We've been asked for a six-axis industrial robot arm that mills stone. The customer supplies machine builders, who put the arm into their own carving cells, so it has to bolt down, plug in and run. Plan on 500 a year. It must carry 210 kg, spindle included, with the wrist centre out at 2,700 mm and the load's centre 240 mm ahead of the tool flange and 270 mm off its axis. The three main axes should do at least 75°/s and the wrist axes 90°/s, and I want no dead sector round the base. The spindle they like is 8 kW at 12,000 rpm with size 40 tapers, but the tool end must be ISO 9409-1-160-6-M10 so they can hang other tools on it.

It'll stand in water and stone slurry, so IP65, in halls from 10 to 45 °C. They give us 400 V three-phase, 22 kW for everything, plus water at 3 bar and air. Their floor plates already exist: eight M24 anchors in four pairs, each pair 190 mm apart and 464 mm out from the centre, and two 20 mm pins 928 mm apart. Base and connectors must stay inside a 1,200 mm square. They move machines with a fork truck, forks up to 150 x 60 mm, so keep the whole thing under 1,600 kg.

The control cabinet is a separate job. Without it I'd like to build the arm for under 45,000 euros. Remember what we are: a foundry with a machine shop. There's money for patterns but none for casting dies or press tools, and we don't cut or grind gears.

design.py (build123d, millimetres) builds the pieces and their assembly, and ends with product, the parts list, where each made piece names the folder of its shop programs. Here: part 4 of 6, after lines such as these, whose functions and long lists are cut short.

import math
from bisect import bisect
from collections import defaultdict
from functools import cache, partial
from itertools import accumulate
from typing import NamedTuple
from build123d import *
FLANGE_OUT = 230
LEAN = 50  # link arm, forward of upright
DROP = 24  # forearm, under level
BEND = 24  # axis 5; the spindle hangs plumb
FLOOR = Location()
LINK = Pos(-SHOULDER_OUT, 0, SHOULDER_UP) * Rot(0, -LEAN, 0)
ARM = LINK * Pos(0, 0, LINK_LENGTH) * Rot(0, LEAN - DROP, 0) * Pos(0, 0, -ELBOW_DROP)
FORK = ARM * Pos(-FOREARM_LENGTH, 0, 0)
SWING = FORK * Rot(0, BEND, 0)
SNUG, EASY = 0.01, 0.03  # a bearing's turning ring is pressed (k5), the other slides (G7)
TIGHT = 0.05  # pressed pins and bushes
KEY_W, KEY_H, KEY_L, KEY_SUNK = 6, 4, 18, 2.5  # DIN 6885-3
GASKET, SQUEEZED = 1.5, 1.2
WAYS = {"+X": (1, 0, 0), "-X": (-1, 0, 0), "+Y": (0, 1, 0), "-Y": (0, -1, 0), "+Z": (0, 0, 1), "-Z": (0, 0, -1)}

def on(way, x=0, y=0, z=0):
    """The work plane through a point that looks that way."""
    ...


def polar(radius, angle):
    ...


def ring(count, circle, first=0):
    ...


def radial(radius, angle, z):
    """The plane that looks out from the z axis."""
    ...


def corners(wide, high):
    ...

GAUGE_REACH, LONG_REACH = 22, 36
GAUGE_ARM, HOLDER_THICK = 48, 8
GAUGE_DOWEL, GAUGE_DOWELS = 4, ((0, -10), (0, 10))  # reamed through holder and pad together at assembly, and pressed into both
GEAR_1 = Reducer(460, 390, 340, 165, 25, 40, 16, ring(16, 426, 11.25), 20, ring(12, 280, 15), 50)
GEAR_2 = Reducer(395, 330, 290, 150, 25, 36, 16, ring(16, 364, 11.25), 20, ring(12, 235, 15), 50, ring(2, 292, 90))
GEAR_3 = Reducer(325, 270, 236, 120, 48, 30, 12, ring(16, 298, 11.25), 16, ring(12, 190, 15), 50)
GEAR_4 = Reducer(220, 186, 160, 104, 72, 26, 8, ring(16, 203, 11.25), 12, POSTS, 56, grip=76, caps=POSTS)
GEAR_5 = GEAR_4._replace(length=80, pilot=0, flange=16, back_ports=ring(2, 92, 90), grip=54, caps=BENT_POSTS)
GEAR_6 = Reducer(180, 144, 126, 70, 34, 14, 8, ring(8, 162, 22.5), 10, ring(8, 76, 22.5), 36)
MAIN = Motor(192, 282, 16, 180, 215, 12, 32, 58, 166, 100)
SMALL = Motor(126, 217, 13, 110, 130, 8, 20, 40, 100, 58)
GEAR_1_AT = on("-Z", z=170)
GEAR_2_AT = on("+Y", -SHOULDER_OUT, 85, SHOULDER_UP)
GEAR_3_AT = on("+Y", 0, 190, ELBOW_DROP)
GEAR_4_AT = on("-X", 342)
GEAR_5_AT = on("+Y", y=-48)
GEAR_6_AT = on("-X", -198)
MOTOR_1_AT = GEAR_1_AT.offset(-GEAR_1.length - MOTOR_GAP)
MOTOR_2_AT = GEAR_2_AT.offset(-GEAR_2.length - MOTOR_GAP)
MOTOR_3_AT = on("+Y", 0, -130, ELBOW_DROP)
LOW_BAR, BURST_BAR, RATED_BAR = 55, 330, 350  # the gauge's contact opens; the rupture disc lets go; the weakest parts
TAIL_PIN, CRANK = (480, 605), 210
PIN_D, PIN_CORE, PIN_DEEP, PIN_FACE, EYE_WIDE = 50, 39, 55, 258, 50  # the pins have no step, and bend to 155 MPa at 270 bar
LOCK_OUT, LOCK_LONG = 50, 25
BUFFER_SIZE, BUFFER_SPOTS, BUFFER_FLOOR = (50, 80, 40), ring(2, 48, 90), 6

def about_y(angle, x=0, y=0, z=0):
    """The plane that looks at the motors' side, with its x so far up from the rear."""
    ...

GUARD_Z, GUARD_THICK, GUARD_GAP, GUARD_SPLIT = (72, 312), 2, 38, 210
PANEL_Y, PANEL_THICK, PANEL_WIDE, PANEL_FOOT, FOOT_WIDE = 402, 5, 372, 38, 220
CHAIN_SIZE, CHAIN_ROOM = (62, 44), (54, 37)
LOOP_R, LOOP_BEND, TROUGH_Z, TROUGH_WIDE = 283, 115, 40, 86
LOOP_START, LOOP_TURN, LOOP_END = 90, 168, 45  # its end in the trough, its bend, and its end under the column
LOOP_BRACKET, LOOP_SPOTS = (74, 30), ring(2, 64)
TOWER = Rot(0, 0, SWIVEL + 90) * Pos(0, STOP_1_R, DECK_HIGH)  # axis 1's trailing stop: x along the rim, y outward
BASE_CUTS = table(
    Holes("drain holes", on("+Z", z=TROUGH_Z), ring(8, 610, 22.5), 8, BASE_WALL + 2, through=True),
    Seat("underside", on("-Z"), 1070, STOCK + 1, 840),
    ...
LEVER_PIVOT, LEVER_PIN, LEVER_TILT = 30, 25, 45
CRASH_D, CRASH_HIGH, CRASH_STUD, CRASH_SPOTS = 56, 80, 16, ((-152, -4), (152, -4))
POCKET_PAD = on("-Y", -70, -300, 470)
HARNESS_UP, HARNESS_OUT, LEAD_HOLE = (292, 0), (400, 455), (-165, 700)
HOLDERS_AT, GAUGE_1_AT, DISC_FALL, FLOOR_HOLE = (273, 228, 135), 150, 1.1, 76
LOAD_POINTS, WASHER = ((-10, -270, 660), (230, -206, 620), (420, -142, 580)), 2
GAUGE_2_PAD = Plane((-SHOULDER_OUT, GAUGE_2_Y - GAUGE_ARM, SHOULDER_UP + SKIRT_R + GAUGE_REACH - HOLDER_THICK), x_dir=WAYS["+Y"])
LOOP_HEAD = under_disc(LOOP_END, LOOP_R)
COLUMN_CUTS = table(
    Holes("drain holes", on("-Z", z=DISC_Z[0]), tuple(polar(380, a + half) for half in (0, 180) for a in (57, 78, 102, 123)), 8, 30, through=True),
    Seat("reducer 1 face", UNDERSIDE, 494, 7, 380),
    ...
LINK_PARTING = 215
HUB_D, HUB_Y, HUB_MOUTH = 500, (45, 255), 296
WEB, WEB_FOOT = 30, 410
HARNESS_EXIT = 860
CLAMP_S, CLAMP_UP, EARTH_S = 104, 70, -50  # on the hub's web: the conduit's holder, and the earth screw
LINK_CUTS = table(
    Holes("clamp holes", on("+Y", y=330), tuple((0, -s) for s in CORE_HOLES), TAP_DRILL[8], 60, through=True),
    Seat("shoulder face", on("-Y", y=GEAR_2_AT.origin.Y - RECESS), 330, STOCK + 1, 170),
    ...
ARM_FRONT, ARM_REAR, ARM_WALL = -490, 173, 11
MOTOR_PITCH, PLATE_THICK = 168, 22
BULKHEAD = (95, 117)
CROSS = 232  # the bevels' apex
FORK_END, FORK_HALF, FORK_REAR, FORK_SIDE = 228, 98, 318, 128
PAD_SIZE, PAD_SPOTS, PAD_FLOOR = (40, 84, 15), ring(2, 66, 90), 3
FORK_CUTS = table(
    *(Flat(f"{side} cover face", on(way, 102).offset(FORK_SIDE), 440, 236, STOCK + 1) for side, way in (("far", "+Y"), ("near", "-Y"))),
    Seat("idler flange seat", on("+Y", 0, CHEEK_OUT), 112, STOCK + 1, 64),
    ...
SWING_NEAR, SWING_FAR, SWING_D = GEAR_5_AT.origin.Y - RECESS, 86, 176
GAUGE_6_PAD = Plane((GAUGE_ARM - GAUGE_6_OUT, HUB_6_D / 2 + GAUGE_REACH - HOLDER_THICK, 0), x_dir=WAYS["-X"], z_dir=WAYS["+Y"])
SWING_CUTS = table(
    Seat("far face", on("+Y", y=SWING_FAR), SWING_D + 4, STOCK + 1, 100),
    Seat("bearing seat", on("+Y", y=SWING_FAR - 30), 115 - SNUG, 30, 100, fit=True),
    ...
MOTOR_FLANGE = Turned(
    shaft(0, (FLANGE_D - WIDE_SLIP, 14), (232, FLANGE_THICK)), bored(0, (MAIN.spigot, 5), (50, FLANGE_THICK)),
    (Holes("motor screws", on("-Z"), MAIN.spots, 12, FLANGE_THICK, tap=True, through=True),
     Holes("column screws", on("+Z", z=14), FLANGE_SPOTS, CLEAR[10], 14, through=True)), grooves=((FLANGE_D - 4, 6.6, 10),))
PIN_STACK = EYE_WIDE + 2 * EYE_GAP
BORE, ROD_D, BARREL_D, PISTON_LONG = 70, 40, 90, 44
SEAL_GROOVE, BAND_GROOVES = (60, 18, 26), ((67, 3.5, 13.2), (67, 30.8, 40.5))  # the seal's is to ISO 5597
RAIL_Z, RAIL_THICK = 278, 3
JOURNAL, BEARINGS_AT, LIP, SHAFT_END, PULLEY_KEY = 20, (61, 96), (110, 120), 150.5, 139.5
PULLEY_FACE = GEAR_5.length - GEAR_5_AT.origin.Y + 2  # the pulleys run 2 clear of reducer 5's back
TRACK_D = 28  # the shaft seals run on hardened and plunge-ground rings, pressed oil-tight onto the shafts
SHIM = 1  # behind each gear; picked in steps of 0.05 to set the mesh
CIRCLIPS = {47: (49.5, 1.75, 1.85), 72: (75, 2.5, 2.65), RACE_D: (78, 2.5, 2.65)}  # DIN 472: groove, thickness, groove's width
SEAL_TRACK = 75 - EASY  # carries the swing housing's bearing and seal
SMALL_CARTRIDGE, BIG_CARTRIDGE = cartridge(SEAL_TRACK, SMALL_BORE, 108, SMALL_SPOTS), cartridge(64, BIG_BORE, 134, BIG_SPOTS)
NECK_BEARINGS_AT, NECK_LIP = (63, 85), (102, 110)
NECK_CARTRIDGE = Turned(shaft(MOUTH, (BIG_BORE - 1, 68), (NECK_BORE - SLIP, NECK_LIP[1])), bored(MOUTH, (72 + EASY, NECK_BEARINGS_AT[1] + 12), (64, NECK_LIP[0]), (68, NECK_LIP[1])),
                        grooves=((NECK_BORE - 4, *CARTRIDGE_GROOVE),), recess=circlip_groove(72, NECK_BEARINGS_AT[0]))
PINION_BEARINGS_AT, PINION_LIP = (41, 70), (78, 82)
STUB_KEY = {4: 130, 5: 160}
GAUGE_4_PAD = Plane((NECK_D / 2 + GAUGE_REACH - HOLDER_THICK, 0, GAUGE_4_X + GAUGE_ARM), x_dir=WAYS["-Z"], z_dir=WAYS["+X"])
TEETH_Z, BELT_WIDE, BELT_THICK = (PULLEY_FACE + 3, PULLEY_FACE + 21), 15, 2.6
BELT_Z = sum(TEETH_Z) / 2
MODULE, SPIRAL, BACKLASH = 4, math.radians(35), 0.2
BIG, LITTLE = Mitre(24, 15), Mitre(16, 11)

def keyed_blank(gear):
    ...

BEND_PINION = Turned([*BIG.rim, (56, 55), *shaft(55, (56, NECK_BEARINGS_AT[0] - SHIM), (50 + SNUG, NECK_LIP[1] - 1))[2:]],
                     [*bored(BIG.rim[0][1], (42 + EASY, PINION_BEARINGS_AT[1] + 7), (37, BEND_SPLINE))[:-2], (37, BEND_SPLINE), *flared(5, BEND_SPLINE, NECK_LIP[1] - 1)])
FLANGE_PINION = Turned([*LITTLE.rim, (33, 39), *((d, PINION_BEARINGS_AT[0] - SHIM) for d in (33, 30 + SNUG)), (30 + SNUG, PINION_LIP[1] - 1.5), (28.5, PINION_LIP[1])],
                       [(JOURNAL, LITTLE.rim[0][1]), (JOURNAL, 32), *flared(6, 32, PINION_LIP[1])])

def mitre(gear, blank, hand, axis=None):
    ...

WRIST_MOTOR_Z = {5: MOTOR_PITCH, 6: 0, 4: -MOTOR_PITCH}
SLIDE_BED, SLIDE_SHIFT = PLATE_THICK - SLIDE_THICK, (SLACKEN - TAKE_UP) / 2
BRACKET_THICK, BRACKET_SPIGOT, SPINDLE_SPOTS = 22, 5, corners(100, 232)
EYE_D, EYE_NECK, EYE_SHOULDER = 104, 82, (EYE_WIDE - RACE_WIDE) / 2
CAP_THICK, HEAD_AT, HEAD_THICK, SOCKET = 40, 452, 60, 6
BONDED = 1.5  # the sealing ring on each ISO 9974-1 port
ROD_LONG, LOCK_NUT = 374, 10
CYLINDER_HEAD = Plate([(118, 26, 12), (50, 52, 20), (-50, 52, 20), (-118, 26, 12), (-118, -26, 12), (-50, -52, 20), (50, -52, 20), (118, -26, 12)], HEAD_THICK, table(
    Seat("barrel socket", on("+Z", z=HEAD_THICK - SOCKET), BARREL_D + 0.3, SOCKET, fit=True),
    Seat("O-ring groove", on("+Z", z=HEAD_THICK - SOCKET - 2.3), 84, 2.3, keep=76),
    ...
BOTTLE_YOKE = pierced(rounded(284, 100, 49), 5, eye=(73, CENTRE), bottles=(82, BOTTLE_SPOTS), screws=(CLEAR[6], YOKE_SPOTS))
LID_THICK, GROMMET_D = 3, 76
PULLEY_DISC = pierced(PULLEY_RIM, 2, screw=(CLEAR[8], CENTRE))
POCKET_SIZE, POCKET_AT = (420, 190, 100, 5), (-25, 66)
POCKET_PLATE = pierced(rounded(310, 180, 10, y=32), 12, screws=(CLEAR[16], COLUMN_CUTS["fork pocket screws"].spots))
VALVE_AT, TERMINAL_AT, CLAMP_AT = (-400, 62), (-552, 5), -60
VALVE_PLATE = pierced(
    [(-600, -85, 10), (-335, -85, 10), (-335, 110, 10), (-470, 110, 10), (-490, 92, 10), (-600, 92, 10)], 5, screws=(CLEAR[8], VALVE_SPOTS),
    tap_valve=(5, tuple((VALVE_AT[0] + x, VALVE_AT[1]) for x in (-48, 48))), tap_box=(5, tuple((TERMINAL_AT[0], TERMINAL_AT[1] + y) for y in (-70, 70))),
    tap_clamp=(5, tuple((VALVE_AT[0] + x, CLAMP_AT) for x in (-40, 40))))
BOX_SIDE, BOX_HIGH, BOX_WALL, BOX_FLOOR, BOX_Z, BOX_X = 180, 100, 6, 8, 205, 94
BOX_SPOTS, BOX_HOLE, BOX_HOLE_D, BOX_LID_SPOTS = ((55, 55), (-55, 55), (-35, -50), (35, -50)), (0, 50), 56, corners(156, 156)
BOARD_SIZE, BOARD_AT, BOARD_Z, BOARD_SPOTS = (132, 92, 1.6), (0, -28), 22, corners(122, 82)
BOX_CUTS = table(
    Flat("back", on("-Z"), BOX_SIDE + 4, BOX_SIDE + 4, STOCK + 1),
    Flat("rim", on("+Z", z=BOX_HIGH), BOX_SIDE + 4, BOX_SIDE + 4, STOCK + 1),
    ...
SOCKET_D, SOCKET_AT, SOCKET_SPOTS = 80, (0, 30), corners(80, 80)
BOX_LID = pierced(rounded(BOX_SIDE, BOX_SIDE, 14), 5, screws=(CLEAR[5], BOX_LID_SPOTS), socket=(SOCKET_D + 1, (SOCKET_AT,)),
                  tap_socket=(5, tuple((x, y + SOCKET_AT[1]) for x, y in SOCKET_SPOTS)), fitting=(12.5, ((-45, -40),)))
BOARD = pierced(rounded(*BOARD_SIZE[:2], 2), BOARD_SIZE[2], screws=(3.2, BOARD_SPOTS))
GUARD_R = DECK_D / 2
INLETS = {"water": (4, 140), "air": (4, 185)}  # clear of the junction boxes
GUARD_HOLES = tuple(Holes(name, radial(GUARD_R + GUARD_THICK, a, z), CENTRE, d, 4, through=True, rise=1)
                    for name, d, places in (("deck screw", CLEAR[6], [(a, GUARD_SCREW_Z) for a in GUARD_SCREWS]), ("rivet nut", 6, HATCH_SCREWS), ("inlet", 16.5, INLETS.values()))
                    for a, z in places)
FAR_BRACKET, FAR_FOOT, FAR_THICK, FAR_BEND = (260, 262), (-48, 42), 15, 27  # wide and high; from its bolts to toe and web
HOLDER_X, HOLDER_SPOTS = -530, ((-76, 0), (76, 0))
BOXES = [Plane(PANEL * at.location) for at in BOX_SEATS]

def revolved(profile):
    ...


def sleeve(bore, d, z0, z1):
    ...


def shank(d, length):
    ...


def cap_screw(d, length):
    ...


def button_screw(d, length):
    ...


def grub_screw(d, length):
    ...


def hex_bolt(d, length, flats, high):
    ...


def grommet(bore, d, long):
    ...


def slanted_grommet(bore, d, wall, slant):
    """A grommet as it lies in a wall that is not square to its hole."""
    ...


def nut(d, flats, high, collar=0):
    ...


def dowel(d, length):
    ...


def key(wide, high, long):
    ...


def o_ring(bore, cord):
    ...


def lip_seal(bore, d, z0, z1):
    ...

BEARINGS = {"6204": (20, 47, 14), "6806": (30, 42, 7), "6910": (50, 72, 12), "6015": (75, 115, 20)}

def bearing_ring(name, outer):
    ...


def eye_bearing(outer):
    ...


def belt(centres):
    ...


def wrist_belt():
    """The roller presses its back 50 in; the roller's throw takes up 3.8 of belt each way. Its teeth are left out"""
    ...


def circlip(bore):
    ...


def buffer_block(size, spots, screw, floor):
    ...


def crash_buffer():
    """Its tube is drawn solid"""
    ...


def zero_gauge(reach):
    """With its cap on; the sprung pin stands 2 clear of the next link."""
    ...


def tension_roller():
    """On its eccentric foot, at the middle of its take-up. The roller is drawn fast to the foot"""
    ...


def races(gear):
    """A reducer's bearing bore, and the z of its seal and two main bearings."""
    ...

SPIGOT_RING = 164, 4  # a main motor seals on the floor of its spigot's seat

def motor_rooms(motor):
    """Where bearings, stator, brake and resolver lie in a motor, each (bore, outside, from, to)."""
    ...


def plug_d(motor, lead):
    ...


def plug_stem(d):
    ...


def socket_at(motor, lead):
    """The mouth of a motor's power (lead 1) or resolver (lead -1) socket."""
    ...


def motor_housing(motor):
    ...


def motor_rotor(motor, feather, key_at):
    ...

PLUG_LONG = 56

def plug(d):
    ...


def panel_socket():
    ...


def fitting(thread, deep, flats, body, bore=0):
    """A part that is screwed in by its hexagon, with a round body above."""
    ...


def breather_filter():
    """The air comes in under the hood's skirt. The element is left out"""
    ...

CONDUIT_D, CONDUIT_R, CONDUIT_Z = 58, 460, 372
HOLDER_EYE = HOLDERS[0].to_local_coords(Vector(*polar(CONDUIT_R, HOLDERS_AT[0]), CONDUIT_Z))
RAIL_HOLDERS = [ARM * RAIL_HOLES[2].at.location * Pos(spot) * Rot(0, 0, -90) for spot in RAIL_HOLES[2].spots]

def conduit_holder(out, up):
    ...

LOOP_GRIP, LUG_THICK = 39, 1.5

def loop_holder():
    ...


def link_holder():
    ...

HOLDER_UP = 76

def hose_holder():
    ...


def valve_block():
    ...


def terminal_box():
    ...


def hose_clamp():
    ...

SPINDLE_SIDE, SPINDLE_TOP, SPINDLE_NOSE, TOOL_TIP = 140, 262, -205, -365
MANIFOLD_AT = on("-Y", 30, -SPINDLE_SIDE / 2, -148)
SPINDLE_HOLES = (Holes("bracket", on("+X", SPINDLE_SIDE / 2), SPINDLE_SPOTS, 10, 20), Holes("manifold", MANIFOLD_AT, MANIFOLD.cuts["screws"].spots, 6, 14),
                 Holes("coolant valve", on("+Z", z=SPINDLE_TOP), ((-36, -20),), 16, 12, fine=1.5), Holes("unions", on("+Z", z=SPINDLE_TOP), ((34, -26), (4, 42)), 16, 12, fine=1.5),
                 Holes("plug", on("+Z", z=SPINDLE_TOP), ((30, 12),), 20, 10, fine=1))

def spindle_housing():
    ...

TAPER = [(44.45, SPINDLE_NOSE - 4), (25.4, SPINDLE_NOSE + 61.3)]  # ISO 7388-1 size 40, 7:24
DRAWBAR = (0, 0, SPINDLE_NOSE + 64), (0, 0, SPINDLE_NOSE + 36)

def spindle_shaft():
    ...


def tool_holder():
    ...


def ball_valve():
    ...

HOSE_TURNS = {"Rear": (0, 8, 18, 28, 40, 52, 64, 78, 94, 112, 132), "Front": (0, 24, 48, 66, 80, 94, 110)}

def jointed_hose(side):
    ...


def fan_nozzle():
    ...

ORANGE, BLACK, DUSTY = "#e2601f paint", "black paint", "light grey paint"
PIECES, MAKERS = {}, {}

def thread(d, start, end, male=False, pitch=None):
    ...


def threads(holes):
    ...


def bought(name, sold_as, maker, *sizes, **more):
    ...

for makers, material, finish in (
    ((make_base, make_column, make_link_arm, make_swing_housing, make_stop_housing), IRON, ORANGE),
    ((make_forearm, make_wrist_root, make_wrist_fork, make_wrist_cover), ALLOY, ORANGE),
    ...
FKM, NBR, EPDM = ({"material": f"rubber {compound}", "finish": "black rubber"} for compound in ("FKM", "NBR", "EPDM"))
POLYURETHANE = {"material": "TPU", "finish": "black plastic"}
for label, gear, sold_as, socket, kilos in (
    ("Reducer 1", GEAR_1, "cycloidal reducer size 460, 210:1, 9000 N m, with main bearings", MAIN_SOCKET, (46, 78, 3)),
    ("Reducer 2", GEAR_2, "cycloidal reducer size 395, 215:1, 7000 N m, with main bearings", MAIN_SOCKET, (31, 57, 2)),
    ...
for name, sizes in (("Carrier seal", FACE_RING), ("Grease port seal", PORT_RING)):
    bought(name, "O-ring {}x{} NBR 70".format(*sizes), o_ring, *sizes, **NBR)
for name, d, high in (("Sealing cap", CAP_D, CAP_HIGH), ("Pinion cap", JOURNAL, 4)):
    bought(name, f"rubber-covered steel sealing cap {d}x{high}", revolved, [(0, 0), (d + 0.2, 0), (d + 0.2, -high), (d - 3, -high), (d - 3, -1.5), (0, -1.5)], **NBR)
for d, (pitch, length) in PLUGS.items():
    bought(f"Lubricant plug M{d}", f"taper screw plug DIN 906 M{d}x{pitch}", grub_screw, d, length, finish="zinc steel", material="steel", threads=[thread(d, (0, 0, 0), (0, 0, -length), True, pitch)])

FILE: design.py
for name, gear, blank, hand, axis in (("Bend gear", BIG, keyed_blank(BIG), 1, None), ("Bend pinion", BIG, BEND_PINION, -1, 5), ("Flange gear", LITTLE, keyed_blank(LITTLE), 1, None),
                                      ("Flange input gear", LITTLE, keyed_blank(LITTLE), -1, None), ("Flange pinion", LITTLE, FLANGE_PINION, -1, 6)):
    sold_as = f"spiral mitre gear, module {MODULE}, {gear.teeth} teeth, {'right' if hand > 0 else 'left'} hand, case hardened 60 HRC and ground, {'splined long hub' if axis else 'keyed bore'}"
    bought(name, sold_as, mitre, gear, blank, hand, axis, finish="steel", material="case-hardening steel 16MnCr5")
for bore, d in ((JOURNAL, 28), (LEVER_PIN, 35), (30, 33), (50, 56)):
    bought(f"Shim {bore}", f"shim ring {bore}x{d}x{SHIM}", sleeve, bore + 0.1, d, -SHIM, 0, finish="steel", material="steel")
for bore, (_, thick, _) in CIRCLIPS.items():
    bought(f"Circlip {bore}", f"circlip DIN 472 {bore}x{thick}", circlip, bore, finish="blackened steel", material="spring steel", flexible=True)

for label, motor, sold_as, feather, key_at, kilos in (
    ("Main motor", MAIN, "AC servo motor 400 V 5 kW 36 N m with shaft seal, 24 V 60 N m brake and resolver", (10, 8, 40, 5), 33, (6, 6.5, 11, 2.6)),
    # Axis 2's brake holds the stretched arm without the counterbalance
    ("Lift motor", MAIN, "AC servo motor 400 V 5 kW 36 N m with shaft seal, 24 V 70 N m brake and resolver", (10, 8, 40, 5), 33, (6, 6.5, 11, 3)),
    ("Wrist motor", SMALL, "AC servo motor 400 V 2.5 kW 11 N m with 24 V 18 N m brake and resolver", (KEY_W, KEY_H, KEY_L, KEY_SUNK), 14, (3.4, 2.6, 4.4, 0.9)),
):
    rooms = motor_rooms(motor)
    sockets = [thread(plug_stem(plug_d(motor, lead)), (at := socket_at(motor, lead).position), at - Vector(0, 0, 10), pitch=1) for lead in (1, -1)]
    bought(f"{label} housing", sold_as, motor_housing, motor, finish=BLACK, material="aluminium", grams=kilos[0] * 1000, threads=sockets)
    bought(f"{label} rotor", sold_as, motor_rotor, motor, feather, key_at, finish="steel", material="steel", grams=kilos[1] * 1000)
    bought(f"{label} stator", sold_as, sleeve, *rooms["stator"], finish="copper", material="steel", grams=kilos[2] * 1000)
    bought(f"{label} brake", sold_as, sleeve, *rooms["brake"], finish="blackened steel", material="steel", grams=kilos[3] * 1000)
    bought(f"{label} resolver", sold_as, sleeve, *rooms["resolver"], finish="brass", material="steel", grams=200)
    bought(f"{label} bearing", sold_as, sleeve, *rooms["front bearing"], finish="steel", material="steel")
    if motor is MAIN:
        bought(f"{label} O-ring", sold_as, o_ring, *SPIGOT_RING, **FKM)

for name, sold_as, d, grams in (("Main power plug", "keyed round power plug size 1.5, 6 pins, 630 V 75 A", plug_d(MAIN, 1), 300),
                                ("Power plug", "keyed round power plug, 6 pins, 630 V 36 A", plug_d(SMALL, 1), 130), ("Signal plug", "keyed round signal plug, 12 pins", plug_d(SMALL, -1), 100)):
    bought(name, sold_as, plug, d, finish="nickel", material="zinc", grams=grams, threads=[thread(plug_stem(d), (0, 0, 0), (0, 0, -9), True, 1)])
bought("Power socket", "keyed flange socket, 9 pins of 80 A and 38 of 40 A, shell earthed, 690 V", panel_socket, finish="aluminium", material="aluminium", grams=620)
bought("Data socket", "keyed flange socket, 18 pins, 24 V 5 A", panel_socket, finish="aluminium", material="aluminium", grams=380)
SCREWS = {3: (8,), 5: (6, 10, 12, 16, 50), 6: (16, 20, 40), 8: (20, 25, 30, 40), 10: (16, 25, 30, 35, 40, 150), 12: (35, 55, 70, 100), 16: (40, 55, 60, 65), 20: (40, 50, 60)}
for d, length in ((d, length) for d, lengths in SCREWS.items() for length in lengths):
    bought(f"Screw M{d}x{length}", f"ISO4762 M{d}x{length}", cap_screw, d, length)
for d, length in ((4, 10), (6, 12), (8, 16), (8, 70)):
    bought(f"Button screw M{d}x{length}", f"ISO7380 M{d}x{length}", button_screw, d, length)
for name in BEARINGS:
    sold_as = "BEARING 6204" if name == "6204" else "sealed ball bearing {}-2RS C3, {} x {} x {}".format(name, *BEARINGS[name])
    for side in ("inner", "outer"):
        bought(f"Bearing {name} {side}", sold_as, bearing_ring, name, side == "outer", finish="steel", material="steel")
bought("Tie rod", "ROD M12x425", revolved, [*shank(12, 425), (0, 0)])
bought("Tie rod nut", "ISO4032 M12", nut, 12, 18, 10.8)
bought("Eye stud", "stud DIN 976-1 M20x70, class 10.9", revolved, [*shank(20, 70), (0, 0)], finish="blackened steel", material="steel", threads=[thread(20, (0, 0, 0), (0, 0, -70), True)])
bought("Eye lock nut", "ISO4035 M20", nut, 20, 30, LOCK_NUT)
bought("Pocket bolt", "ISO4017 M16x35", hex_bolt, 16, 35, 24, 10)
bought("Lock nut M6", "ISO7040 M6", nut, 6, 10, 5.2, 1.8)
bought("Lock nut M8", "ISO7040 M8", nut, 8, 13, 6.8, 2.4)
bought("Washer M10", "ISO7089 M10", sleeve, 10.5, 20, 0, WASHER, finish="zinc steel")
bought("Thin nut M12", "ISO4035 M12x1.5", nut, 12, 18, 6)
bought("Thin nut M16", "ISO4035 M16x1.5", nut, 16, 24, 8)
bought("Rivet nut", "blind rivet nut M4, flush head", sleeve, 4, 6.02, -10, 0, finish="zinc steel", material="steel", threads=[thread(4, (0, 0, 0), (0, 0, -10))])  # without its bulge
bought("Earth lug", "ring cable lug M5", sleeve, 5.3, 12, 0, 1, finish="nickel", material="copper")
bought("Earth lug M8", "ring cable lug M8, 10 mm2", sleeve, 8.4, 16, 0, LUG_THICK, finish="nickel", material="copper")
bought("Pin lock screw", "ISO4026 M12x25", grub_screw, 12, LOCK_LONG)
bought("Set screw", "ISO4026 M5x6", grub_screw, 5, 6)
bought("Dowel", "ISO2338 8x28", dowel, 8, 28)
bought("Gauge dowel", "ISO2338 4x16", dowel, GAUGE_DOWEL, 2 * HOLDER_THICK)
bought("Tool dowel", "ISO2338 10x20", dowel, 10, 20)
bought("Lever pin", "hardened and ground dowel pin DIN 6325 25 m6 x 80", dowel, LEVER_PIN + SNUG, 80, finish="steel", material="bearing steel 100Cr6")
bought("Key 6", "parallel key DIN 6885-3 A 6x4x18", key, KEY_W, KEY_H, KEY_L, finish="steel", material="steel")
bought("Key 10", "parallel key DIN 6885-1 A 10x8x40", key, 10, 8, 40, finish="steel", material="steel")
bought("Motor belt", "toothed belt HTD 560-8M-15", belt, MOTOR_PITCH, finish="black rubber", material="rubber CR", grams=50)
bought("Wrist belt", "toothed belt HTD 712-8M-15", wrist_belt, finish="black rubber", material="rubber CR", grams=60)
bought("Tension roller", "eccentric belt tension roller 72x18", tension_roller, finish="steel", material="steel", grams=330)
bought("Shaft seal", "rotary lip seal 28x40x7 FKM", lip_seal, TRACK_D, 40, LIP[1] - 7, LIP[1], **FKM)
bought("Seal track", "hardened inner ring IR 20x28x20, plunge ground for a seal", revolved,
       [(JOURNAL, LIP[0]), (TRACK_D, LIP[0]), (TRACK_D, PULLEY_FACE - 2), (TRACK_D - 1.6, PULLEY_FACE), (JOURNAL, PULLEY_FACE)], finish="steel", material="steel")
bought("Bend pinion seal", "rotary lip seal 50x68x8 FKM", lip_seal, 50, 68, *NECK_LIP, **FKM)
bought("Flange pinion seal", "rotary lip seal 30x37x4 FKM", lip_seal, 30, 37.2, *PINION_LIP, **FKM)
bought("Swing seal", "rotary lip seal 75x115x10 FKM", lip_seal, SEAL_TRACK, 115, SWING_FAR - 10, SWING_FAR, **FKM)
for name, bore, cord in (("Head seal", 77, 3), ("Rod end seal", 26, 3)):
    bought(name, f"O-ring {bore}x{cord} NBR 90", o_ring, bore, cord, **NBR)
for name, piece in (("Small cartridge seal", SMALL_CARTRIDGE), ("Big cartridge seal", BIG_CARTRIDGE), ("Neck cartridge seal", NECK_CARTRIDGE), ("Motor flange seal", MOTOR_FLANGE)):
    bought(name, f"O-ring {piece.grooves[0][0]}x2.5 NBR 70", o_ring, piece.grooves[0][0], 2.5, **NBR)
bought("Piston seal", "polyurethane piston U-cup 70x60x7 with back-up ring, 400 bar", revolved, [(59.9, 0), (70, 0), (70.8, 7.8), (68, 7.8), (65, 4.3), (62, 7.8), (59.4, 7.8)], **POLYURETHANE)
bought("Guide band", "piston guide strip 9.7x1.5, bronze-filled PTFE, cut to length", sleeve, BAND_GROOVES[0][0], BORE + 0.04, 0.1, 9.6, finish="brown plastic", material="PTFE", flexible=True)
for d, outside in ((12, 18), (20, 28)):
    bought(f"Bonded seal M{d}", f"bonded sealing ring {d + 0.7}x{outside}x{BONDED}, steel and NBR", sleeve, d + 0.1, outside, 0, BONDED, finish="zinc steel", material="steel")
bought("Bottle sleeve", "rubber sleeve 76x82x5", sleeve, 75.8, 82.3, 0, BOTTLE_YOKE.thick, **NBR)
bought("Rod guide", f"rod guide bush 40x50x20 with inner and outer seals, {RATED_BAR} bar", sleeve, ROD_D + 0.08, 50 + TIGHT, 10, 30, finish="bronze", material="bronze")
for side in ("inner", "outer"):
    bought(f"Eye bearing {side}", "sealed spherical plain bearing GE 50 UK-2RS, 50 x 75 x 35, hard chrome on PTFE fabric", eye_bearing, side == "outer", finish="steel", material="steel")
bought("Rod scraper", "metal-cased rod scraper 40x50x5/8", revolved, [(44, 0), (50.2, 0), (50.2, 5), (45, 5), (41.5, 8), (ROD_D - 0.3, 8), (ROD_D - 0.3, 6.5)], **POLYURETHANE)
bought("Buffer", "polyurethane stop buffer 50x80x40 on a steel plate", buffer_block, BUFFER_SIZE, BUFFER_SPOTS, 8, BUFFER_FLOOR, grams=330, **POLYURETHANE)
bought("Crash buffer", "single-use crash buffer 56x80, steel crush tube with a polyurethane cap and an M12 stud, 80 kN over 50 mm, 4 kJ", crash_buffer,
       finish="zinc steel", material="steel", grams=380, threads=[thread(12, (0, 0, 0), (0, 0, -CRASH_STUD), True)])
bought("Harness grommet", "cable grommet 76x66", revolved, [(66, -3), (84, -3), (84, 0), (GROMMET_D, 0), (GROMMET_D, LID_THICK), (90, LID_THICK), (84, 10), (66, 10)], **EPDM)
# The split inserts that seal and grip the leads in these grommets are left out
for name, bore, hole, long in (("Box grommet", 48, BOX_HOLE_D, PANEL_THICK + BOX_FLOOR), ("Floor grommet", CONDUIT_D, FLOOR_HOLE, 33), ("Motor lead grommet", 44, 56, 21),
                               ("Link grommet", CONDUIT_D, 64, 29)):
    bought(name, f"cable grommet {hole}x{bore}x{long}", grommet, bore, hole + 0.5, long, **EPDM)
bought("Column grommet", "cable grommet 71x60x12", slanted_grommet, 60, 72, 12.5, 27.5, **EPDM)
bought("Wrist buffer", "polyurethane stop buffer 40x84x15 on a steel plate", buffer_block, PAD_SIZE, PAD_SPOTS, 6, PAD_FLOOR, grams=120, **POLYURETHANE)
bought("Inspection cap", "sealing cap M20, head 46", revolved, [*shank(20, 14), (46, 0), (46, 5), (30, 11), (0, 12)], finish="dark grey plastic", material="PA6",
       threads=[thread(20, (0, 0, 0), (0, 0, -14), True)])
for name, sold_as, d, deep, flats, body, finish, grams in (
    ("Accumulator", f"nitrogen accumulator 0.95 l {RATED_BAR} bar, M20x1.5", 20, 16, 30, [(26, 0), (26, 12), (76, 26, 14), (76, 520, 20), (20, 530), (20, 545), (0, 545)], DUSTY, 5200),
    ("Pressure gauge", f"pressure gauge 50, 400 bar, M12x1.5, with a contact that opens under {LOW_BAR} bar", 12, 12, 17, [(14, 0), (14, 14), (52, 14), (52, 40), (48, 40), (48, 38), (0, 38)], "stainless steel", 120),
    ("Gallery plug", f"safety plug M12x1.5 with a rupture disc for {BURST_BAR} bar", 12, 12, 17, [(16, 0), (0, 1)], "zinc steel", 20),
    ("Fill coupling", "oil fill coupling M12x1.5 with cap, 400 bar", 12, 12, 17, [(14, 0), (14, 12), (19, 12), (19, 30, 2), (0, 30)], "zinc steel", 60),
):
    bought(name, sold_as, fitting, d, deep, flats, body, finish=finish, material="steel", grams=grams, threads=[thread(d, (0, 0, 0), (0, 0, -deep), True, 1.5)])
for name, reach in (("Zero gauge", GAUGE_REACH), ("Long zero gauge", LONG_REACH)):
    bought(name, f"zeroing gauge cartridge M12x1x{reach - 7} with cap", zero_gauge, reach, finish="blackened steel", material="stainless steel 303",
           threads=[thread(12, (0, 0, 0), (0, 0, 7 - reach), True, 1)])
for name, sold_as, body in (("Probe socket", "capped panel socket M12, 4 pins, 24 V", [(14, 0), (14, 20, 2), (0, 20)]), ("Breather", "membrane breather M12, IP67", [(16, 0), (16, 9, 2), (0, 9)])):
    bought(name, sold_as, fitting, 12, 14, 17, body, finish="nickel", material="brass", threads=[thread(12, (0, 0, 0), (0, 0, -14), True, 1.5)])
bought("Conduit holder", "conduit holder NW 56", conduit_holder, HOLDER_EYE.X, HOLDER_EYE.Z, finish="grey plastic", material="PA6")
bought("Loop holder", f"end bracket with strain relief, of a self-supporting rotary cable chain 54x37, bend radius {LOOP_BEND}, ring radius {LOOP_R}", loop_holder, finish="black plastic", material="PA6")
bought("Link holder", "conduit holder NW 56 on a stand-off", link_holder, finish="grey plastic", material="PA6")
bought("Hose holder", "ball-shaped hose holder with trumpet NW 56", hose_holder, finish="dark grey plastic", material="PA6", grams=650)
bought("Valve block", "valve block for water and air, two 24 V 5 W coils", valve_block, finish="grey paint", material="aluminium", grams=900)
bought("Terminal box", "terminal box 84x164x32 with terminals 690 V 32 A", terminal_box, finish="white plastic", material="PC", grams=350)
bought("Hose clamp", "twin hose clamp 14", hose_clamp, finish="white plastic", material="PP")
SPINDLE = "milling spindle motor 400 V 8 kW 12000 rpm, size 40 taper"
bought("Spindle housing", SPINDLE, spindle_housing, finish="#dcdcda paint", material="aluminium", grams=22000,
       threads=threads(SPINDLE_HOLES))
bought("Spindle shaft", SPINDLE, spindle_shaft, finish="steel", material="steel", grams=7000, threads=[thread(16, *DRAWBAR, True)])
bought("Tool holder", "shrink-fit tool holder ISO 7388-1 A40, 16", tool_holder, finish="steel", material="steel", threads=[thread(16, (0, 0, TAPER[1][1]), (0, 0, TAPER[1][1] - 30))])
bought("Stone cutter", "tapered diamond carving cutter, shank 16", revolved, [(0, TOOL_TIP), (5, TOOL_TIP, 2), (20, -296), (20, -286), (16.04, -284), (16.04, -240), (0, -240)], finish="blackened steel", material="steel")
STEM = [thread(16, (0, 0, 0), (0, 0, -10), True, 1.5)]
UNION, INLET_LONG = [(17, 0), (17, 22), (12, 22), (12, 10), (0, 10)], 22
# The piston breathes up to 71 l a minute through it
bought("Cylinder breather", "hooded breather filter M16x1.5, water-repellent 3 micron element, 150 l/min at 10 mbar", breather_filter, finish="black plastic", material="PA6", threads=STEM)
bought("Hose union", "push-in hose union M16x1.5", fitting, 16, 10, 20, UNION, 8, finish="nickel", material="brass", threads=STEM)
bought("Bulkhead union", "push-in bulkhead union M16x1.5", fitting, 16, INLET_LONG, 22, UNION, 8, finish="nickel", material="brass", threads=[thread(16, (0, 0, 0), (0, 0, -INLET_LONG), True, 1.5)])
bought("Coolant cock", "angle ball cock M16x1.5 with lever", ball_valve, finish="red paint", material="brass", grams=220, threads=STEM)
for side in HOSE_TURNS:
    bought(f"{side} coolant hose", "jointed coolant hose 1/2 with nozzle", jointed_hose, side, finish="#1f5f9f plastic", material="acetal (POM)", threads=STEM)
bought("Nozzle", "jointed coolant hose 1/2 with nozzle", fan_nozzle, finish="orange plastic", material="acetal (POM)")

# ---------------------------------------------------------------- places
HEEL = (LINK * Pos(CRANK, PIN_FACE)).position
TAIL = Vector(TAIL_PIN[0], PIN_FACE, TAIL_PIN[1])
PULL, SPAN = (HEEL - TAIL).normalized(), (HEEL - TAIL).length
TAIL_EYE, HEEL_EYE = Plane(TAIL, PULL, (0, 1, 0)).location, Plane(HEEL, -PULL, (0, 1, 0)).location
PIVOTS = {"tail": (TAIL_EYE, "column", "cylinder"), "heel": (HEEL_EYE, "link", "rod")}  # place, and the bodies of pin and eye
CYLINDER = Plane(TAIL + Vector(0, PIN_STACK / 2, 0), Vector(0, 1, 0).cross(PULL), PULL).location
CYLINDER_FRONT = CYLINDER * Pos(0, 0, HEAD_AT + HEAD_THICK) * Rot(180, 0, 0)
ROD_END = SPAN - EYE_NECK - LOCK_NUT
PISTON_Z = ROD_END - ROD_LONG - PISTON_LONG + 4
POCKET, FAR_SEAT = POCKET_PAD.location, COLUMN_CUTS["bracket screws"].at.location
POCKETS = POCKET * Pos(*POCKET_AT, POCKET_PLATE.thick + POCKET_SIZE[1] / 2), FAR_SEAT * on("+Y", POCKET.position.X + POCKET_AT[0], FAR_FOOT[1] + FAR_THICK + POCKET_SIZE[1] / 2, 199).location
LEVER = TOWER * about_y(90 + LEVER_TILT, z=LEVER_PIVOT).location
YOKE = CYLINDER * on("-Z", z=EYE_NECK).location
OIL_PORTS = {name: CYLINDER_HEAD.cuts[name] for name in ("accumulators", "upper plug", "lower plug", "gauge")}
BUFFERS = [(body, axis, at * cuts[f"buffer {axis} {k}"].at.location) for body, axis, at, cuts in (("column", 2, FLOOR, COLUMN_CUTS), ("link", 3, LINK, LINK_CUTS)) for k in (0, 1)]
VALVES = ARM * on("-Y", y=MOTOR_3_AT.origin.Y).location
REAR = ARM * on("+X", ARM_REAR).location
SHAFTS = ARM * on("+X").location
ROOT = FORK * on("+X").location
NECK = FORK * on("+X", CROSS).location
HAND = SWING * on("-X").location
TOOL = SWING * on("+X", -FLANGE_OUT - BRACKET_THICK).location
SPINDLE_AT = SWING * Pos(-FLANGE_OUT - BRACKET_THICK - SPINDLE_SIDE / 2, 0, 0)
COOLANT = SPINDLE_AT * MANIFOLD_AT.location
HOSES = {"Rear": COOLANT * Plane((35, 0, 14), (0, -1, 0), (1, 0, 0)).location, "Front": COOLANT * Plane((-35, 0, 14), (0, -1, 0), (-1, 0, 0)).location}
COVERS = {"near cover": FORK * on("-Y", y=-FORK_SIDE - SQUEEZED).location, "far cover": FORK * on("+Y", y=FORK_SIDE + SQUEEZED).location}
ROLLERS = [FORK * FORK_CUTS[f"{side} roller"].at.location for side in ("near", "far")]
PADS = [FORK * FORK_CUTS[f"{end} buffer"].at.location for end in ("upper", "lower")]
SLIDES = {axis: REAR * Pos(0, WRIST_MOTOR_Z[axis], SLIDE_BED) * Rot(0, 0, turn_by) for axis, turn_by in ((4, 180), (5, 0))}
# Gauge and notch meet with the axes at -30, 0, 90, 0, 0 and 0 degrees
GAUGE_HOLDERS = {"column": GAUGE_2_PAD.location, "forearm": ROOT * GAUGE_4_PAD.location, "swing": SWING * GAUGE_6_PAD.location}
LIDS = [at.offset(BOX_HIGH + SQUEEZED).location * Rot(0, 0, 180 * k) for k, at in enumerate(BOXES)]
LID_FITTINGS = [at * Pos(*BOX_LID.cuts["fitting"].spots[0], BOX_LID.thick) for at in LIDS]

BOX_EARTHS = [at.location * BOX_CUTS["earth screw"].at.location for at in BOXES]
DECK_EARTH, LINK_EARTH = BASE_CUTS["earth stud"].at.location, LINK * LINK_CUTS["earth screw"].at.location
LINK_EXIT = LINK * on("-X", -108, LINK_PARTING + 30, HARNESS_EXIT).location
BOARD_PLACE = BOXES[1].location * Pos(*BOARD_AT, BOARD_Z)
SHOULDER_LID, ELBOW_LID = (LINK * LINK_CUTS[f"{end} cover face"].at.location for end in ("shoulder", "elbow"))

# axis: reducer, its place, and the bodies of its case, carrier and input
REDUCERS = {1: (GEAR_1, GEAR_1_AT.location, "column", "base", "rotor 1"), 2: (GEAR_2, GEAR_2_AT.location, "column", "link", "rotor 2"),
            3: (GEAR_3, ARM * GEAR_3_AT.location, "forearm", "link", "rotor 3"), 4: (GEAR_4, FORK * GEAR_4_AT.location, "forearm", "fork", "shaft 4"),
            5: (GEAR_5, FORK * GEAR_5_AT.location, "fork", "swing", "bend input"), 6: (GEAR_6, SWING * GEAR_6_AT.location, "swing", "flange", "flange input")}
CARRIER_TURN = {2: -LEAN, 3: DROP - LEAN, 5: BEND}
WRIST_MOTORS = {axis: ARM * on("-X", ARM_REAR + PLATE_THICK, 0, z).location for axis, z in WRIST_MOTOR_Z.items()}
# axis: motor, its place, the turn that points its sockets, and the bodies of its housing and rotor
MOTORS = {1: (MAIN, MOTOR_1_AT.location, 0, "column", "rotor 1"), 2: (MAIN, MOTOR_2_AT.location, -90, "column", "rotor 2"),
          3: (MAIN, ARM * MOTOR_3_AT.location, 0, "forearm", "rotor 3"), 4: (SMALL, WRIST_MOTORS[4], 180, "forearm", "rotor 4"),
          5: (SMALL, WRIST_MOTORS[5], 180, "forearm", "rotor 5"), 6: (SMALL, WRIST_MOTORS[6], 180, "forearm", "shaft 6")}
# a bevel shaft's body: the body and place of its cartridge, and the turn that brings its teeth into mesh
BEVELS = {"bend gear": ("fork", FORK * on("-Y", CROSS).location, 180 / BIG.teeth), "cross gear": ("fork", FORK * on("+Y", CROSS).location, 180 / LITTLE.teeth),
          "idler gear": ("fork", FORK * on("+Y").location, BEND + 180 / LITTLE.teeth), "flange input": ("swing", HAND, 0)}
LITTLE_BEVELS = list(BEVELS)[1:]
SPINNING = {**{body: at * Rot(0, 0, turn_by) for body, (_, at, turn_by) in BEVELS.items()}, "bend input": FORK * on("-Y").location}
BELTED = [body for body in SPINNING if body != "flange input"]
ON_PULLEY_DISC = Pos(0, 0, TEETH_Z[1] + PULLEY_DISC.thick)
BELT_X = {axis: z + 1 for axis, z in STUB_KEY.items()}
MOTOR_PULLEYS = {axis: ARM * on("-X", x + BELT_Z, 0, WRIST_MOTOR_Z[axis]).location for axis, x in BELT_X.items()}

BODIES, TAGGED, PLACES = defaultdict(list), defaultdict(list), {}


def put(piece, *uses):
    """The copies of a piece. A use is (body, tag, place, ...); the order of assembly and the joins find copies by their tags."""
    copies = []
    for body, tag, *places in uses:
        for place in places:
            copies.append(place * MAKERS[piece]())
            name = f"{piece}-{len(copies)}"
            BODIES[body].append(name)
            TAGGED[tag].append(name)
            PLACES[name] = place
    return copies


def over(place, holes, grip=0, flip=False):
    """Where screws stand in a pattern of holes, with so much under their heads."""
    return [place * holes.at.location * Pos(x, y, grip) * Rot(180 * flip, 0, 0) for x, y in holes.spots]


def on_guard(name, *more):
    return [at for holes in GUARD_HOLES if holes.name == name for at in over(FLOOR, holes, *more)]


def keyed(place, slot):
    return place * slot.at.location


def case(axis, *heights):
    _, at, body, _, _ = REDUCERS[axis]
    return body, f"reducer {axis}", *(at * Pos(0, 0, z) for z in heights or (0,))


def main_bearings(axis):
    return case(axis, *races(REDUCERS[axis][0])[2])


def pilot_ring(axis):
    return case(axis, 10 - REDUCERS[axis][0].length)


def input_seal(axis):
    return case(axis, -REDUCERS[axis][0].length)


def reducer_plugs(*axes):
    return [(REDUCERS[axis][2], f"plugs {axis}", *(at for hole in REDUCERS[axis][0].ports for at in over(REDUCERS[axis][1], hole))) for axis in axes]


def sealing_caps(axis):
    gear, at, body, _, _ = REDUCERS[axis]
    return body, f"caps {axis}", *(at * on("-Z", *spot, -gear.length).location for spot in gear.caps)


def in_groove(place, piece):
    return place * Pos(0, 0, sum(piece.grooves[0][1:]) / 2)


def carrier(axis):
    return REDUCERS[axis][3], f"reducer {axis}", REDUCERS[axis][1] * Rot(0, 0, CARRIER_TURN.get(axis, 0))


def input_gear(axis):
    return REDUCERS[axis][4], f"reducer {axis}", REDUCERS[axis][1]


def housed(*axes, bearings=False):
    for axis in axes:
        motor, at, turn_by, body, _ = MOTORS[axis]
        rooms = motor_rooms(motor)
        heights = (0, rooms["rear bearing"][2] - rooms["front bearing"][2]) if bearings else (0,)
        yield body, f"motor {axis}", *(at * Pos(0, 0, z) * Rot(0, 0, turn_by) for z in heights)


def rotors(*axes):
    return [(MOTORS[axis][4], f"motor {axis}", MOTORS[axis][1]) for axis in axes]


def plug_at(axis, lead):
    motor, at, turn_by, _, _ = MOTORS[axis]
    return at * Rot(0, 0, turn_by) * socket_at(motor, lead)


def plugs(lead, *axes):
    return [(MOTORS[axis][3], "plugs" if axis > 1 else "niche plugs", plug_at(axis, lead)) for axis in axes]


def rings_6204(side):
    return [(body if side == "inner" else BEVELS[body][0], f"{body} bearing {k}", SPINNING[body] * Pos(0, 0, z)) for body in BEVELS for k, z in enumerate(BEARINGS_AT)]


# tag, body of the inner ring, body of the outer ring, place
RINGS = {"6806": [("stub 4 bearing", "shaft 5", "shaft 4", SHAFTS * Pos(0, 0, 133)), ("stub 5 bearing", "shaft 6", "shaft 5", SHAFTS * Pos(0, 0, 163)),
                  *((f"pinion bearing {k}", "shaft 6", "shaft 5", NECK * Pos(0, 0, z)) for k, z in enumerate(PINION_BEARINGS_AT))],
         "6910": [("bulkhead bearing", "shaft 4", "forearm", SHAFTS * Pos(0, 0, BULKHEAD[1] - 12)),
                  *((f"neck bearing {k}", "shaft 5", "fork", NECK * Pos(0, 0, z)) for k, z in enumerate(NECK_BEARINGS_AT))],
         "6015": [("swing bearing", "fork", "swing", FORK * SWING_CUTS["bearing seat"].at.location)]}


def rings(name, side):
    return [(inner if side == "inner" else outer, tag, at) for tag, inner, outer, at in RINGS[name]]


# ---------------------------------------------------------------- cables and hoses
def points(body, place, *stations):
    """Stations of a way on one body: x, y, z, and the direction there if it is fixed."""
    turned_to = lambda to: ((place * Pos(WAYS.get(to, to))).position - place.position).normalized()
    return [(body, (place * Pos(s[:3])).position, turned_to(s[3]) if s[3:] else None) for s in stations]


def round_axis_1(radius, angle, z, sense):
    return *polar(radius, angle), z, (*polar(1, angle + 90 * sense), 0)


def eased(stations):
    """Gives each free station the direction of the arc through it and its neighbours."""
    for k, (body, at, direction) in enumerate(stations):
        if direction is None:
            before, after = at - stations[k - 1][1], stations[k + 1][1] - at
            direction = (before / before.dot(before) + after / after.dot(after)).normalized()
        yield body, at, direction


def lane(trunk, u, v, side=Vector(polar(1, -74))):
    """The way of one lead of a bundle, at (u, v) in its cross-section. side: where u points at the first station."""
    stations, last = [], None
    for body, at, direction in eased(trunk):
        middle = direction + (last or direction)
        side, last = (side - middle * (side.dot(direction) / middle.dot(direction))).normalized(), direction
        stations.append((body, at + side * u + direction.cross(side) * v, direction))
    return stations


def cable(d, finish, *parts):
    stations = eased([station for part in parts for station in part])
    return {"d": d, "finish": finish, "through": [[body, [round(v, 1) for v in at], [round(v, 3) for v in direction]] for body, at, direction in stations]}


def in_chain(out, aside, short=0):
    """Along the cable chain, so far from its middle toward the outside of the bend and away from axis 1, and so far short of its brackets' middles."""
    radius, bend, middle = LOOP_R + aside, LOOP_BEND + out, TROUGH_Z + CHAIN_SIZE[1] / 2 + LOOP_BEND
    lower = [round_axis_1(radius, a, middle - bend, 1) for a in (LOOP_START + math.degrees(short / radius), (LOOP_START + LOOP_TURN) / 2)]
    upper = [round_axis_1(radius, LOOP_TURN + k * (LOOP_END - LOOP_TURN) / 3, middle + bend, -1) for k in (1, 2)]
    turning = []
    for step in range(0, 181, 45):
        down, onward = polar(1, step)
        angle = LOOP_TURN + math.degrees(bend * onward / radius)
        turning.append((*polar(radius, angle), middle - bend * down, (*polar(down, angle + 90), onward)))
    return [*points("base", FLOOR, *lower, *turning[:2]), *points("column", FLOOR, *turning[2:], *upper),
            *points("column", LOOP_HEAD.location, (aside, -short, CHAIN_SIZE[1] / 2 - out, "+Y"))]


THROUGH_FLOOR = points("column", FLOOR, (*HARNESS_UP, 310, "+Z"), (*HARNESS_UP, 352, "+Z"))
IN_COLUMN = points("column", FLOOR, (345, -25, 425))
SHOULDER_CONDUIT = [*points("column", FLOOR, (HARNESS_OUT[0], -134, HARNESS_OUT[1] + 1, "-Y"), (*polar(CONDUIT_R + 50, 320), 385),
                            *(round_axis_1(CONDUIT_R, a, CONDUIT_Z, -1) for a in HOLDERS_AT[:2]), round_axis_1(520, 185, 440, -1), round_axis_1(CONDUIT_R, HOLDERS_AT[2], CONDUIT_Z, -1),
                            (-228, 490, 390), (-235, 620, 535, (-0.2, 0.1, 1)), (-320, 535, 725)),
                    *points("link", LINK, (0, HUB_Y[1] + 20, 0, "-Y"))]
IN_LINK = points("link", LINK, (0, GEAR_2_AT.origin.Y + WEB + CLAMP_UP, CLAMP_S, "+Z"), (0, 230, 480), (10, 245, 740, "+Z"))
ARM_CONDUIT = [*(points("forearm", at, (*HOLDER_EYE, "+Y"))[0] for at in RAIL_HOLDERS), *points("forearm", ARM, (20, -124, 196, "+X"))]
# Folded right back, the elbow takes up 1,500 of this conduit's 1,580 mm; the spare lies behind the forearm
ELBOW_CONDUIT = [*points("link", LINK_EXIT, (0, 0, 16, "+Z")),
                 *points("forearm", ARM, (-260, 370, -135), (-320, 405, -45), (-645, 305, 90), (-580, 20, 190)), ARM_CONDUIT[0]]
TRUNK = [*THROUGH_FLOOR, *IN_COLUMN, *SHOULDER_CONDUIT, *IN_LINK, *ELBOW_CONDUIT, *ARM_CONDUIT[1:]]
POWER_LANES = {3: (0, 0), **dict(zip((1, "water", 2, "air", "tool", 4, 6, 5), ring(8, 33)))}
SIGNAL_LANES = dict(zip((1, 2, 3, 4, 6, 5), ring(8, 48, 22.5)[2:]), pressure=polar(24, 22.5), earth=polar(24, 67.5))
# In the chain the leads, all of chain grade, lie in three layers, the thickest outermost; none bends under 7.5 diameters
POWER_LAYERS = {1: (11, -12), 3: (11, 3.5), 2: (11, 19), 5: (-3, -21.5), 6: (-3, -11), 4: (-3, -0.5), "tool": (-3, 11.5), "air": (-3, 22.5), "water": (-13, -10)}
SIGNAL_LAYERS = {5: (-14, -23.5), 6: (-14, -17.5), 4: (-14, 3.5), 3: (-14, 10), 1: (-14, 16.5), 2: (-14, 23), "pressure": (-14, -2.5), "earth": (11, -23.5)}
LEAD_D = {1: 15, 2: 15, 3: 15, 4: 10, 5: 10, 6: 10, "tool": 12, "water": 8, "air": 8, "signal": 6, "earth": 6}
JACKS = {**{axis: (19 * axis - 66.5, 32) for axis in MOTORS}, "pressure": (50, -26)}
DATA_JACK, PROBE_JACK, JACK_HIGH = (14, -39), (42, -39), 6
SOCKET_BACK = BOX_LID.thick - 24


def out_of_power_box(u, v):
    return [*points("base", LIDS[0], (-v, SOCKET_AT[1] - u, SOCKET_BACK, "-Z")), *points("base", BOXES[0].location, (-v, BOX_HOLE[1] - u, -4, "-Z"))]


def into_loop(layer):
    """Over the trough, before the leads drop to the chain."""
    out, aside = layer
    return points("base", FLOOR, round_axis_1(LOOP_R + 6 + aside, 50, 140 - out, 1))


def over_axis_1(layer, place, trunk=TRUNK):
    """Through the chain, down in a dip behind its bracket, and up through the column's floor into the round bundle."""
    out, aside = layer
    return [*in_chain(*layer), *points("column", FLOOR, round_axis_1(LOOP_R + 4 + aside, 16, 236 + out, -1)), *lane(trunk, *place)]


def from_power_socket(name):
    return [*out_of_power_box(*POWER_LANES[name]), *into_loop(POWER_LAYERS[name])]


def from_inlet(name):
    return [*points("base", radial(GUARD_R + GUARD_THICK, *INLETS[name]).location, (0, 0, -INLET_LONG, "-Z")), *into_loop(POWER_LAYERS[name])]


def from_board(axis):
    (x, y), (u, v) = JACKS[axis], (0.6 * c for c in SIGNAL_LANES[axis])
    over_rim = (x - v) / 2, (y + BOARD_AT[1] + BOX_HOLE[1] - u) / 2, BOARD_Z + 40
    return [*points("base", BOARD_PLACE, (x, y, BOARD.thick + JACK_HIGH, "+Z")),
            *points("base", BOXES[1].location, over_rim, (-v, BOX_HOLE[1] - u, BOARD_Z + 8, "-Z"), (-v, BOX_HOLE[1] - u, -8, "-Z")),
            *lane(points("base", FLOOR, (*polar(LOOP_R + 60, 61), 155, (*polar(-1, 35), 0))), u, v, Vector(WAYS["+Z"]))]


def to_motor(axis, lead):
    """From the bundle to the tail of a motor's plug."""
    if axis == 1:
        approach = points("column", FLOOR, (215, -20 * lead, 425, "-X"))
    elif axis == 2:
        y, z = LEAD_HOLE[0] + 9 * lead, LEAD_HOLE[1]
        approach = points("column", FLOOR, (200, y + 50, 545), (-60, y, z, "-X"), (-158, y, z, "-X"), (-226, y, 775, "+Z"), (-228, y, 806, "+Z"), (-285, y - 4, 864))
    elif axis == 3:
        approach = points("forearm", ARM, (128, -165, 125 - 12 * lead))
    else:
        z = WRIST_MOTOR_Z[axis] + 20 * lead
        x, y = 150 - 18 * (axis == 4) + 5 * lead, -112
        down = [(x, y, 100, "-Z"), (x, y, z + 60, "-Z")] if axis != 5 else []
        approach = points("forearm", ARM, *down, (205, y + 6, z, (1, 0.25, 0)))
    return [*approach, *points(MOTORS[axis][3], plug_at(axis, lead), (0, 0, PLUG_LONG, "-Z"))]


def tool_line(k, start, end):
    """From the side of the forearm in a loose loop to the hose holder, and in another under the wrist to the top of the spindle.
    With these lines on, the controller keeps axes 4 and 6 within half a turn; the joints have the bare robot's ranges"""
    wide, (u, v) = 14 * (k - 1), polar(13, 120 * k)
    return [*points("forearm", ARM, *start, (-325 + wide, -170, -300), (-490, -170, -445 - wide, "-X"), (-682 - wide, -170, -220), (-610 - wide, -205, 110),
                    (HOLDER_X + u, -62, RAIL_Z + HOLDER_UP + v, "+Y"), (HOLDER_X + u, 40, RAIL_Z + HOLDER_UP + v, "+Y"), (-700, 170 + wide, 200), (-785, 190 + wide, -170)),
            *points("fork", FORK, (130, 200 + wide, -255 + 35 * (2 - k)), (-35, 210 + wide, -100)),
            *points("flange", SPINDLE_AT, (150, 150 + wide, 210), (end[0] + 35, end[1] + 45, end[2] + 62), (*end, "-Z"))]


def tool_lead():
    """The tool's lead leaves the slit conduit at the link, and is tied along its outside round the elbow."""
    stations, first = over_axis_1(POWER_LAYERS["tool"], POWER_LANES["tool"]), TRUNK.index(ELBOW_CONDUIT[1]) - len(TRUNK)
    for k, (body, at, _) in enumerate(ELBOW_CONDUIT[1:-1], first):
        direction = stations[k][2]
        outward = direction.cross(Vector(1, -2, 1)).cross(direction).normalized()
        stations[k] = body, at + outward * (CONDUIT_D + LEAD_D["tool"]) / 2, direction
    return stations[:-3]


def harness():
    black, grey = "black rubber", "grey plastic"
    cables = [cable(CONDUIT_D, "light grey plastic", SHOULDER_CONDUIT), *(cable(CONDUIT_D, black, conduit) for conduit in (IN_LINK, ELBOW_CONDUIT, ARM_CONDUIT)),
              # The chain's links are drawn as its four edges
              *(cable(4, "black plastic", in_chain(*edge, LOOP_BRACKET[1] / 2)) for edge in corners(CHAIN_SIZE[1] - 4, CHAIN_SIZE[0] - 4)),
              cable(5, grey, from_board("pressure"), over_axis_1(SIGNAL_LAYERS["pressure"], SIGNAL_LANES["pressure"], THROUGH_FLOOR),
                    points("column", FLOOR, (200, 50, 450), (120, 70, 470), (120, 160, 490, "+Y")),
                    points("cylinder", over(CYLINDER_FRONT, OIL_PORTS["gauge"], BONDED)[0], (0, -190, 30), (0, -26, 27, "+Y"))),
              cable(LEAD_D["earth"], "green plastic", points("base", DECK_EARTH, (0, 8.5, 3.5, "+Y")), into_loop(SIGNAL_LAYERS["earth"]),
                    over_axis_1(SIGNAL_LAYERS["earth"], SIGNAL_LANES["earth"], TRUNK[:TRUNK.index(IN_LINK[0])]), points("link", LINK_EARTH, (0, -44, 50, "-Z"), (0, -8, 4.5, "+Y")))]
    for axis in MOTORS:
        trunk = THROUGH_FLOOR if axis < 3 else TRUNK
        cables += [cable(LEAD_D[axis], black, from_power_socket(axis), over_axis_1(POWER_LAYERS[axis], POWER_LANES[axis], trunk), to_motor(axis, 1)),
                   cable(LEAD_D["signal"], grey, from_board(axis), over_axis_1(SIGNAL_LAYERS[axis], SIGNAL_LANES[axis], trunk), to_motor(axis, -1))]
    side, unions, (socket,) = MOTOR_3_AT.origin.Y - VALVE_PLATE.thick - 20, SPINDLE_HOLES[3].spots, SPINDLE_HOLES[4].spots
    for k, (name, finish, x) in enumerate((("water", "#e9a9a0 plastic", VALVE_AT[0] - 20), ("air", "white plastic", VALVE_AT[0] + 20))):
        feed = points("forearm", ARM, (x - 35, side + 50, 185), (x, side, VALVE_AT[1] + 50, "-Z"))
        cables += [cable(LEAD_D[name], finish, from_inlet(name), over_axis_1(POWER_LAYERS[name], POWER_LANES[name])[:-3], feed),
                   cable(12, finish, tool_line(k, [(x, side, VALVE_AT[1] - 50, "-Z"), (x, side, CLAMP_AT - 14, "-Z")], (*unions[k], SPINDLE_TOP + 22)))]
    x, z = TERMINAL_AT
    return [*cables,
            cable(LEAD_D["tool"], "yellow plastic", from_power_socket("tool"), tool_lead(), points("forearm", ARM, (x + 35, side + 50, 165), (x + 20, side, z + 82, "-Z"))),
            cable(LEAD_D["tool"], "#d8cf8a plastic", tool_line(2, [(x + 20, side, z - 82, "-Z"), (-430, side - 35, -175)], (*socket, SPINDLE_TOP + PLUG_LONG))),
            cable(5, "#2a8a86 plastic", points("forearm", ARM, (x + 42, side, z + 20, "+X"), (VALVE_AT[0] - 35, side - 30, VALVE_AT[1], "+X"))),
            cable(20, "#1f5f9f plastic", points("flange", SPINDLE_AT, (-70, -20, SPINDLE_TOP + 28, "-X"), (-142, -45, 205, "-Z"), (-75, -92, 20), (30, -84, -95, "-Z"))),
            cable(5, grey, points("base", LIDS[1], (0, SOCKET_AT[1] + 20, SOCKET_BACK, "-Z")), points("base", BOARD_PLACE, (*DATA_JACK, BOARD.thick + JACK_HIGH, "-Z"))),
            cable(4, grey, points("base", LID_FITTINGS[1], (0, 0, -14, "-Z")), points("base", BOARD_PLACE, (*PROBE_JACK, BOARD.thick + JACK_HIGH, "-Z"))),
            cable(4, "green plastic", points("base", LIDS[0], (0, SOCKET_AT[1] - 27, SOCKET_BACK, "-Z")), points("base", BOX_EARTHS[0], (0, 5, 2.5, (0, -1, -0.4)))),
            cable(5, "green plastic", out_of_power_box(*POWER_LANES["water"]), points("base", DECK_EARTH, (-8, 0, 3, "+X")))]


# ---------------------------------------------------------------- order, joints and show
def way(place, direction="+Z"):
    """A direction of a place, in the product's frame."""
    return [round(v, 6) for v in (place * Pos(WAYS[direction])).position - place.position]


def fit(tag, place=FLOOR, direction="+Z", travel=150):
    return {"put": TAGGED.get(tag) or [f"@{tag}"], "from": way(place, direction), "travel": travel}


def start(tag):
    return {"put": TAGGED.get(tag) or [f"@{tag}"]}
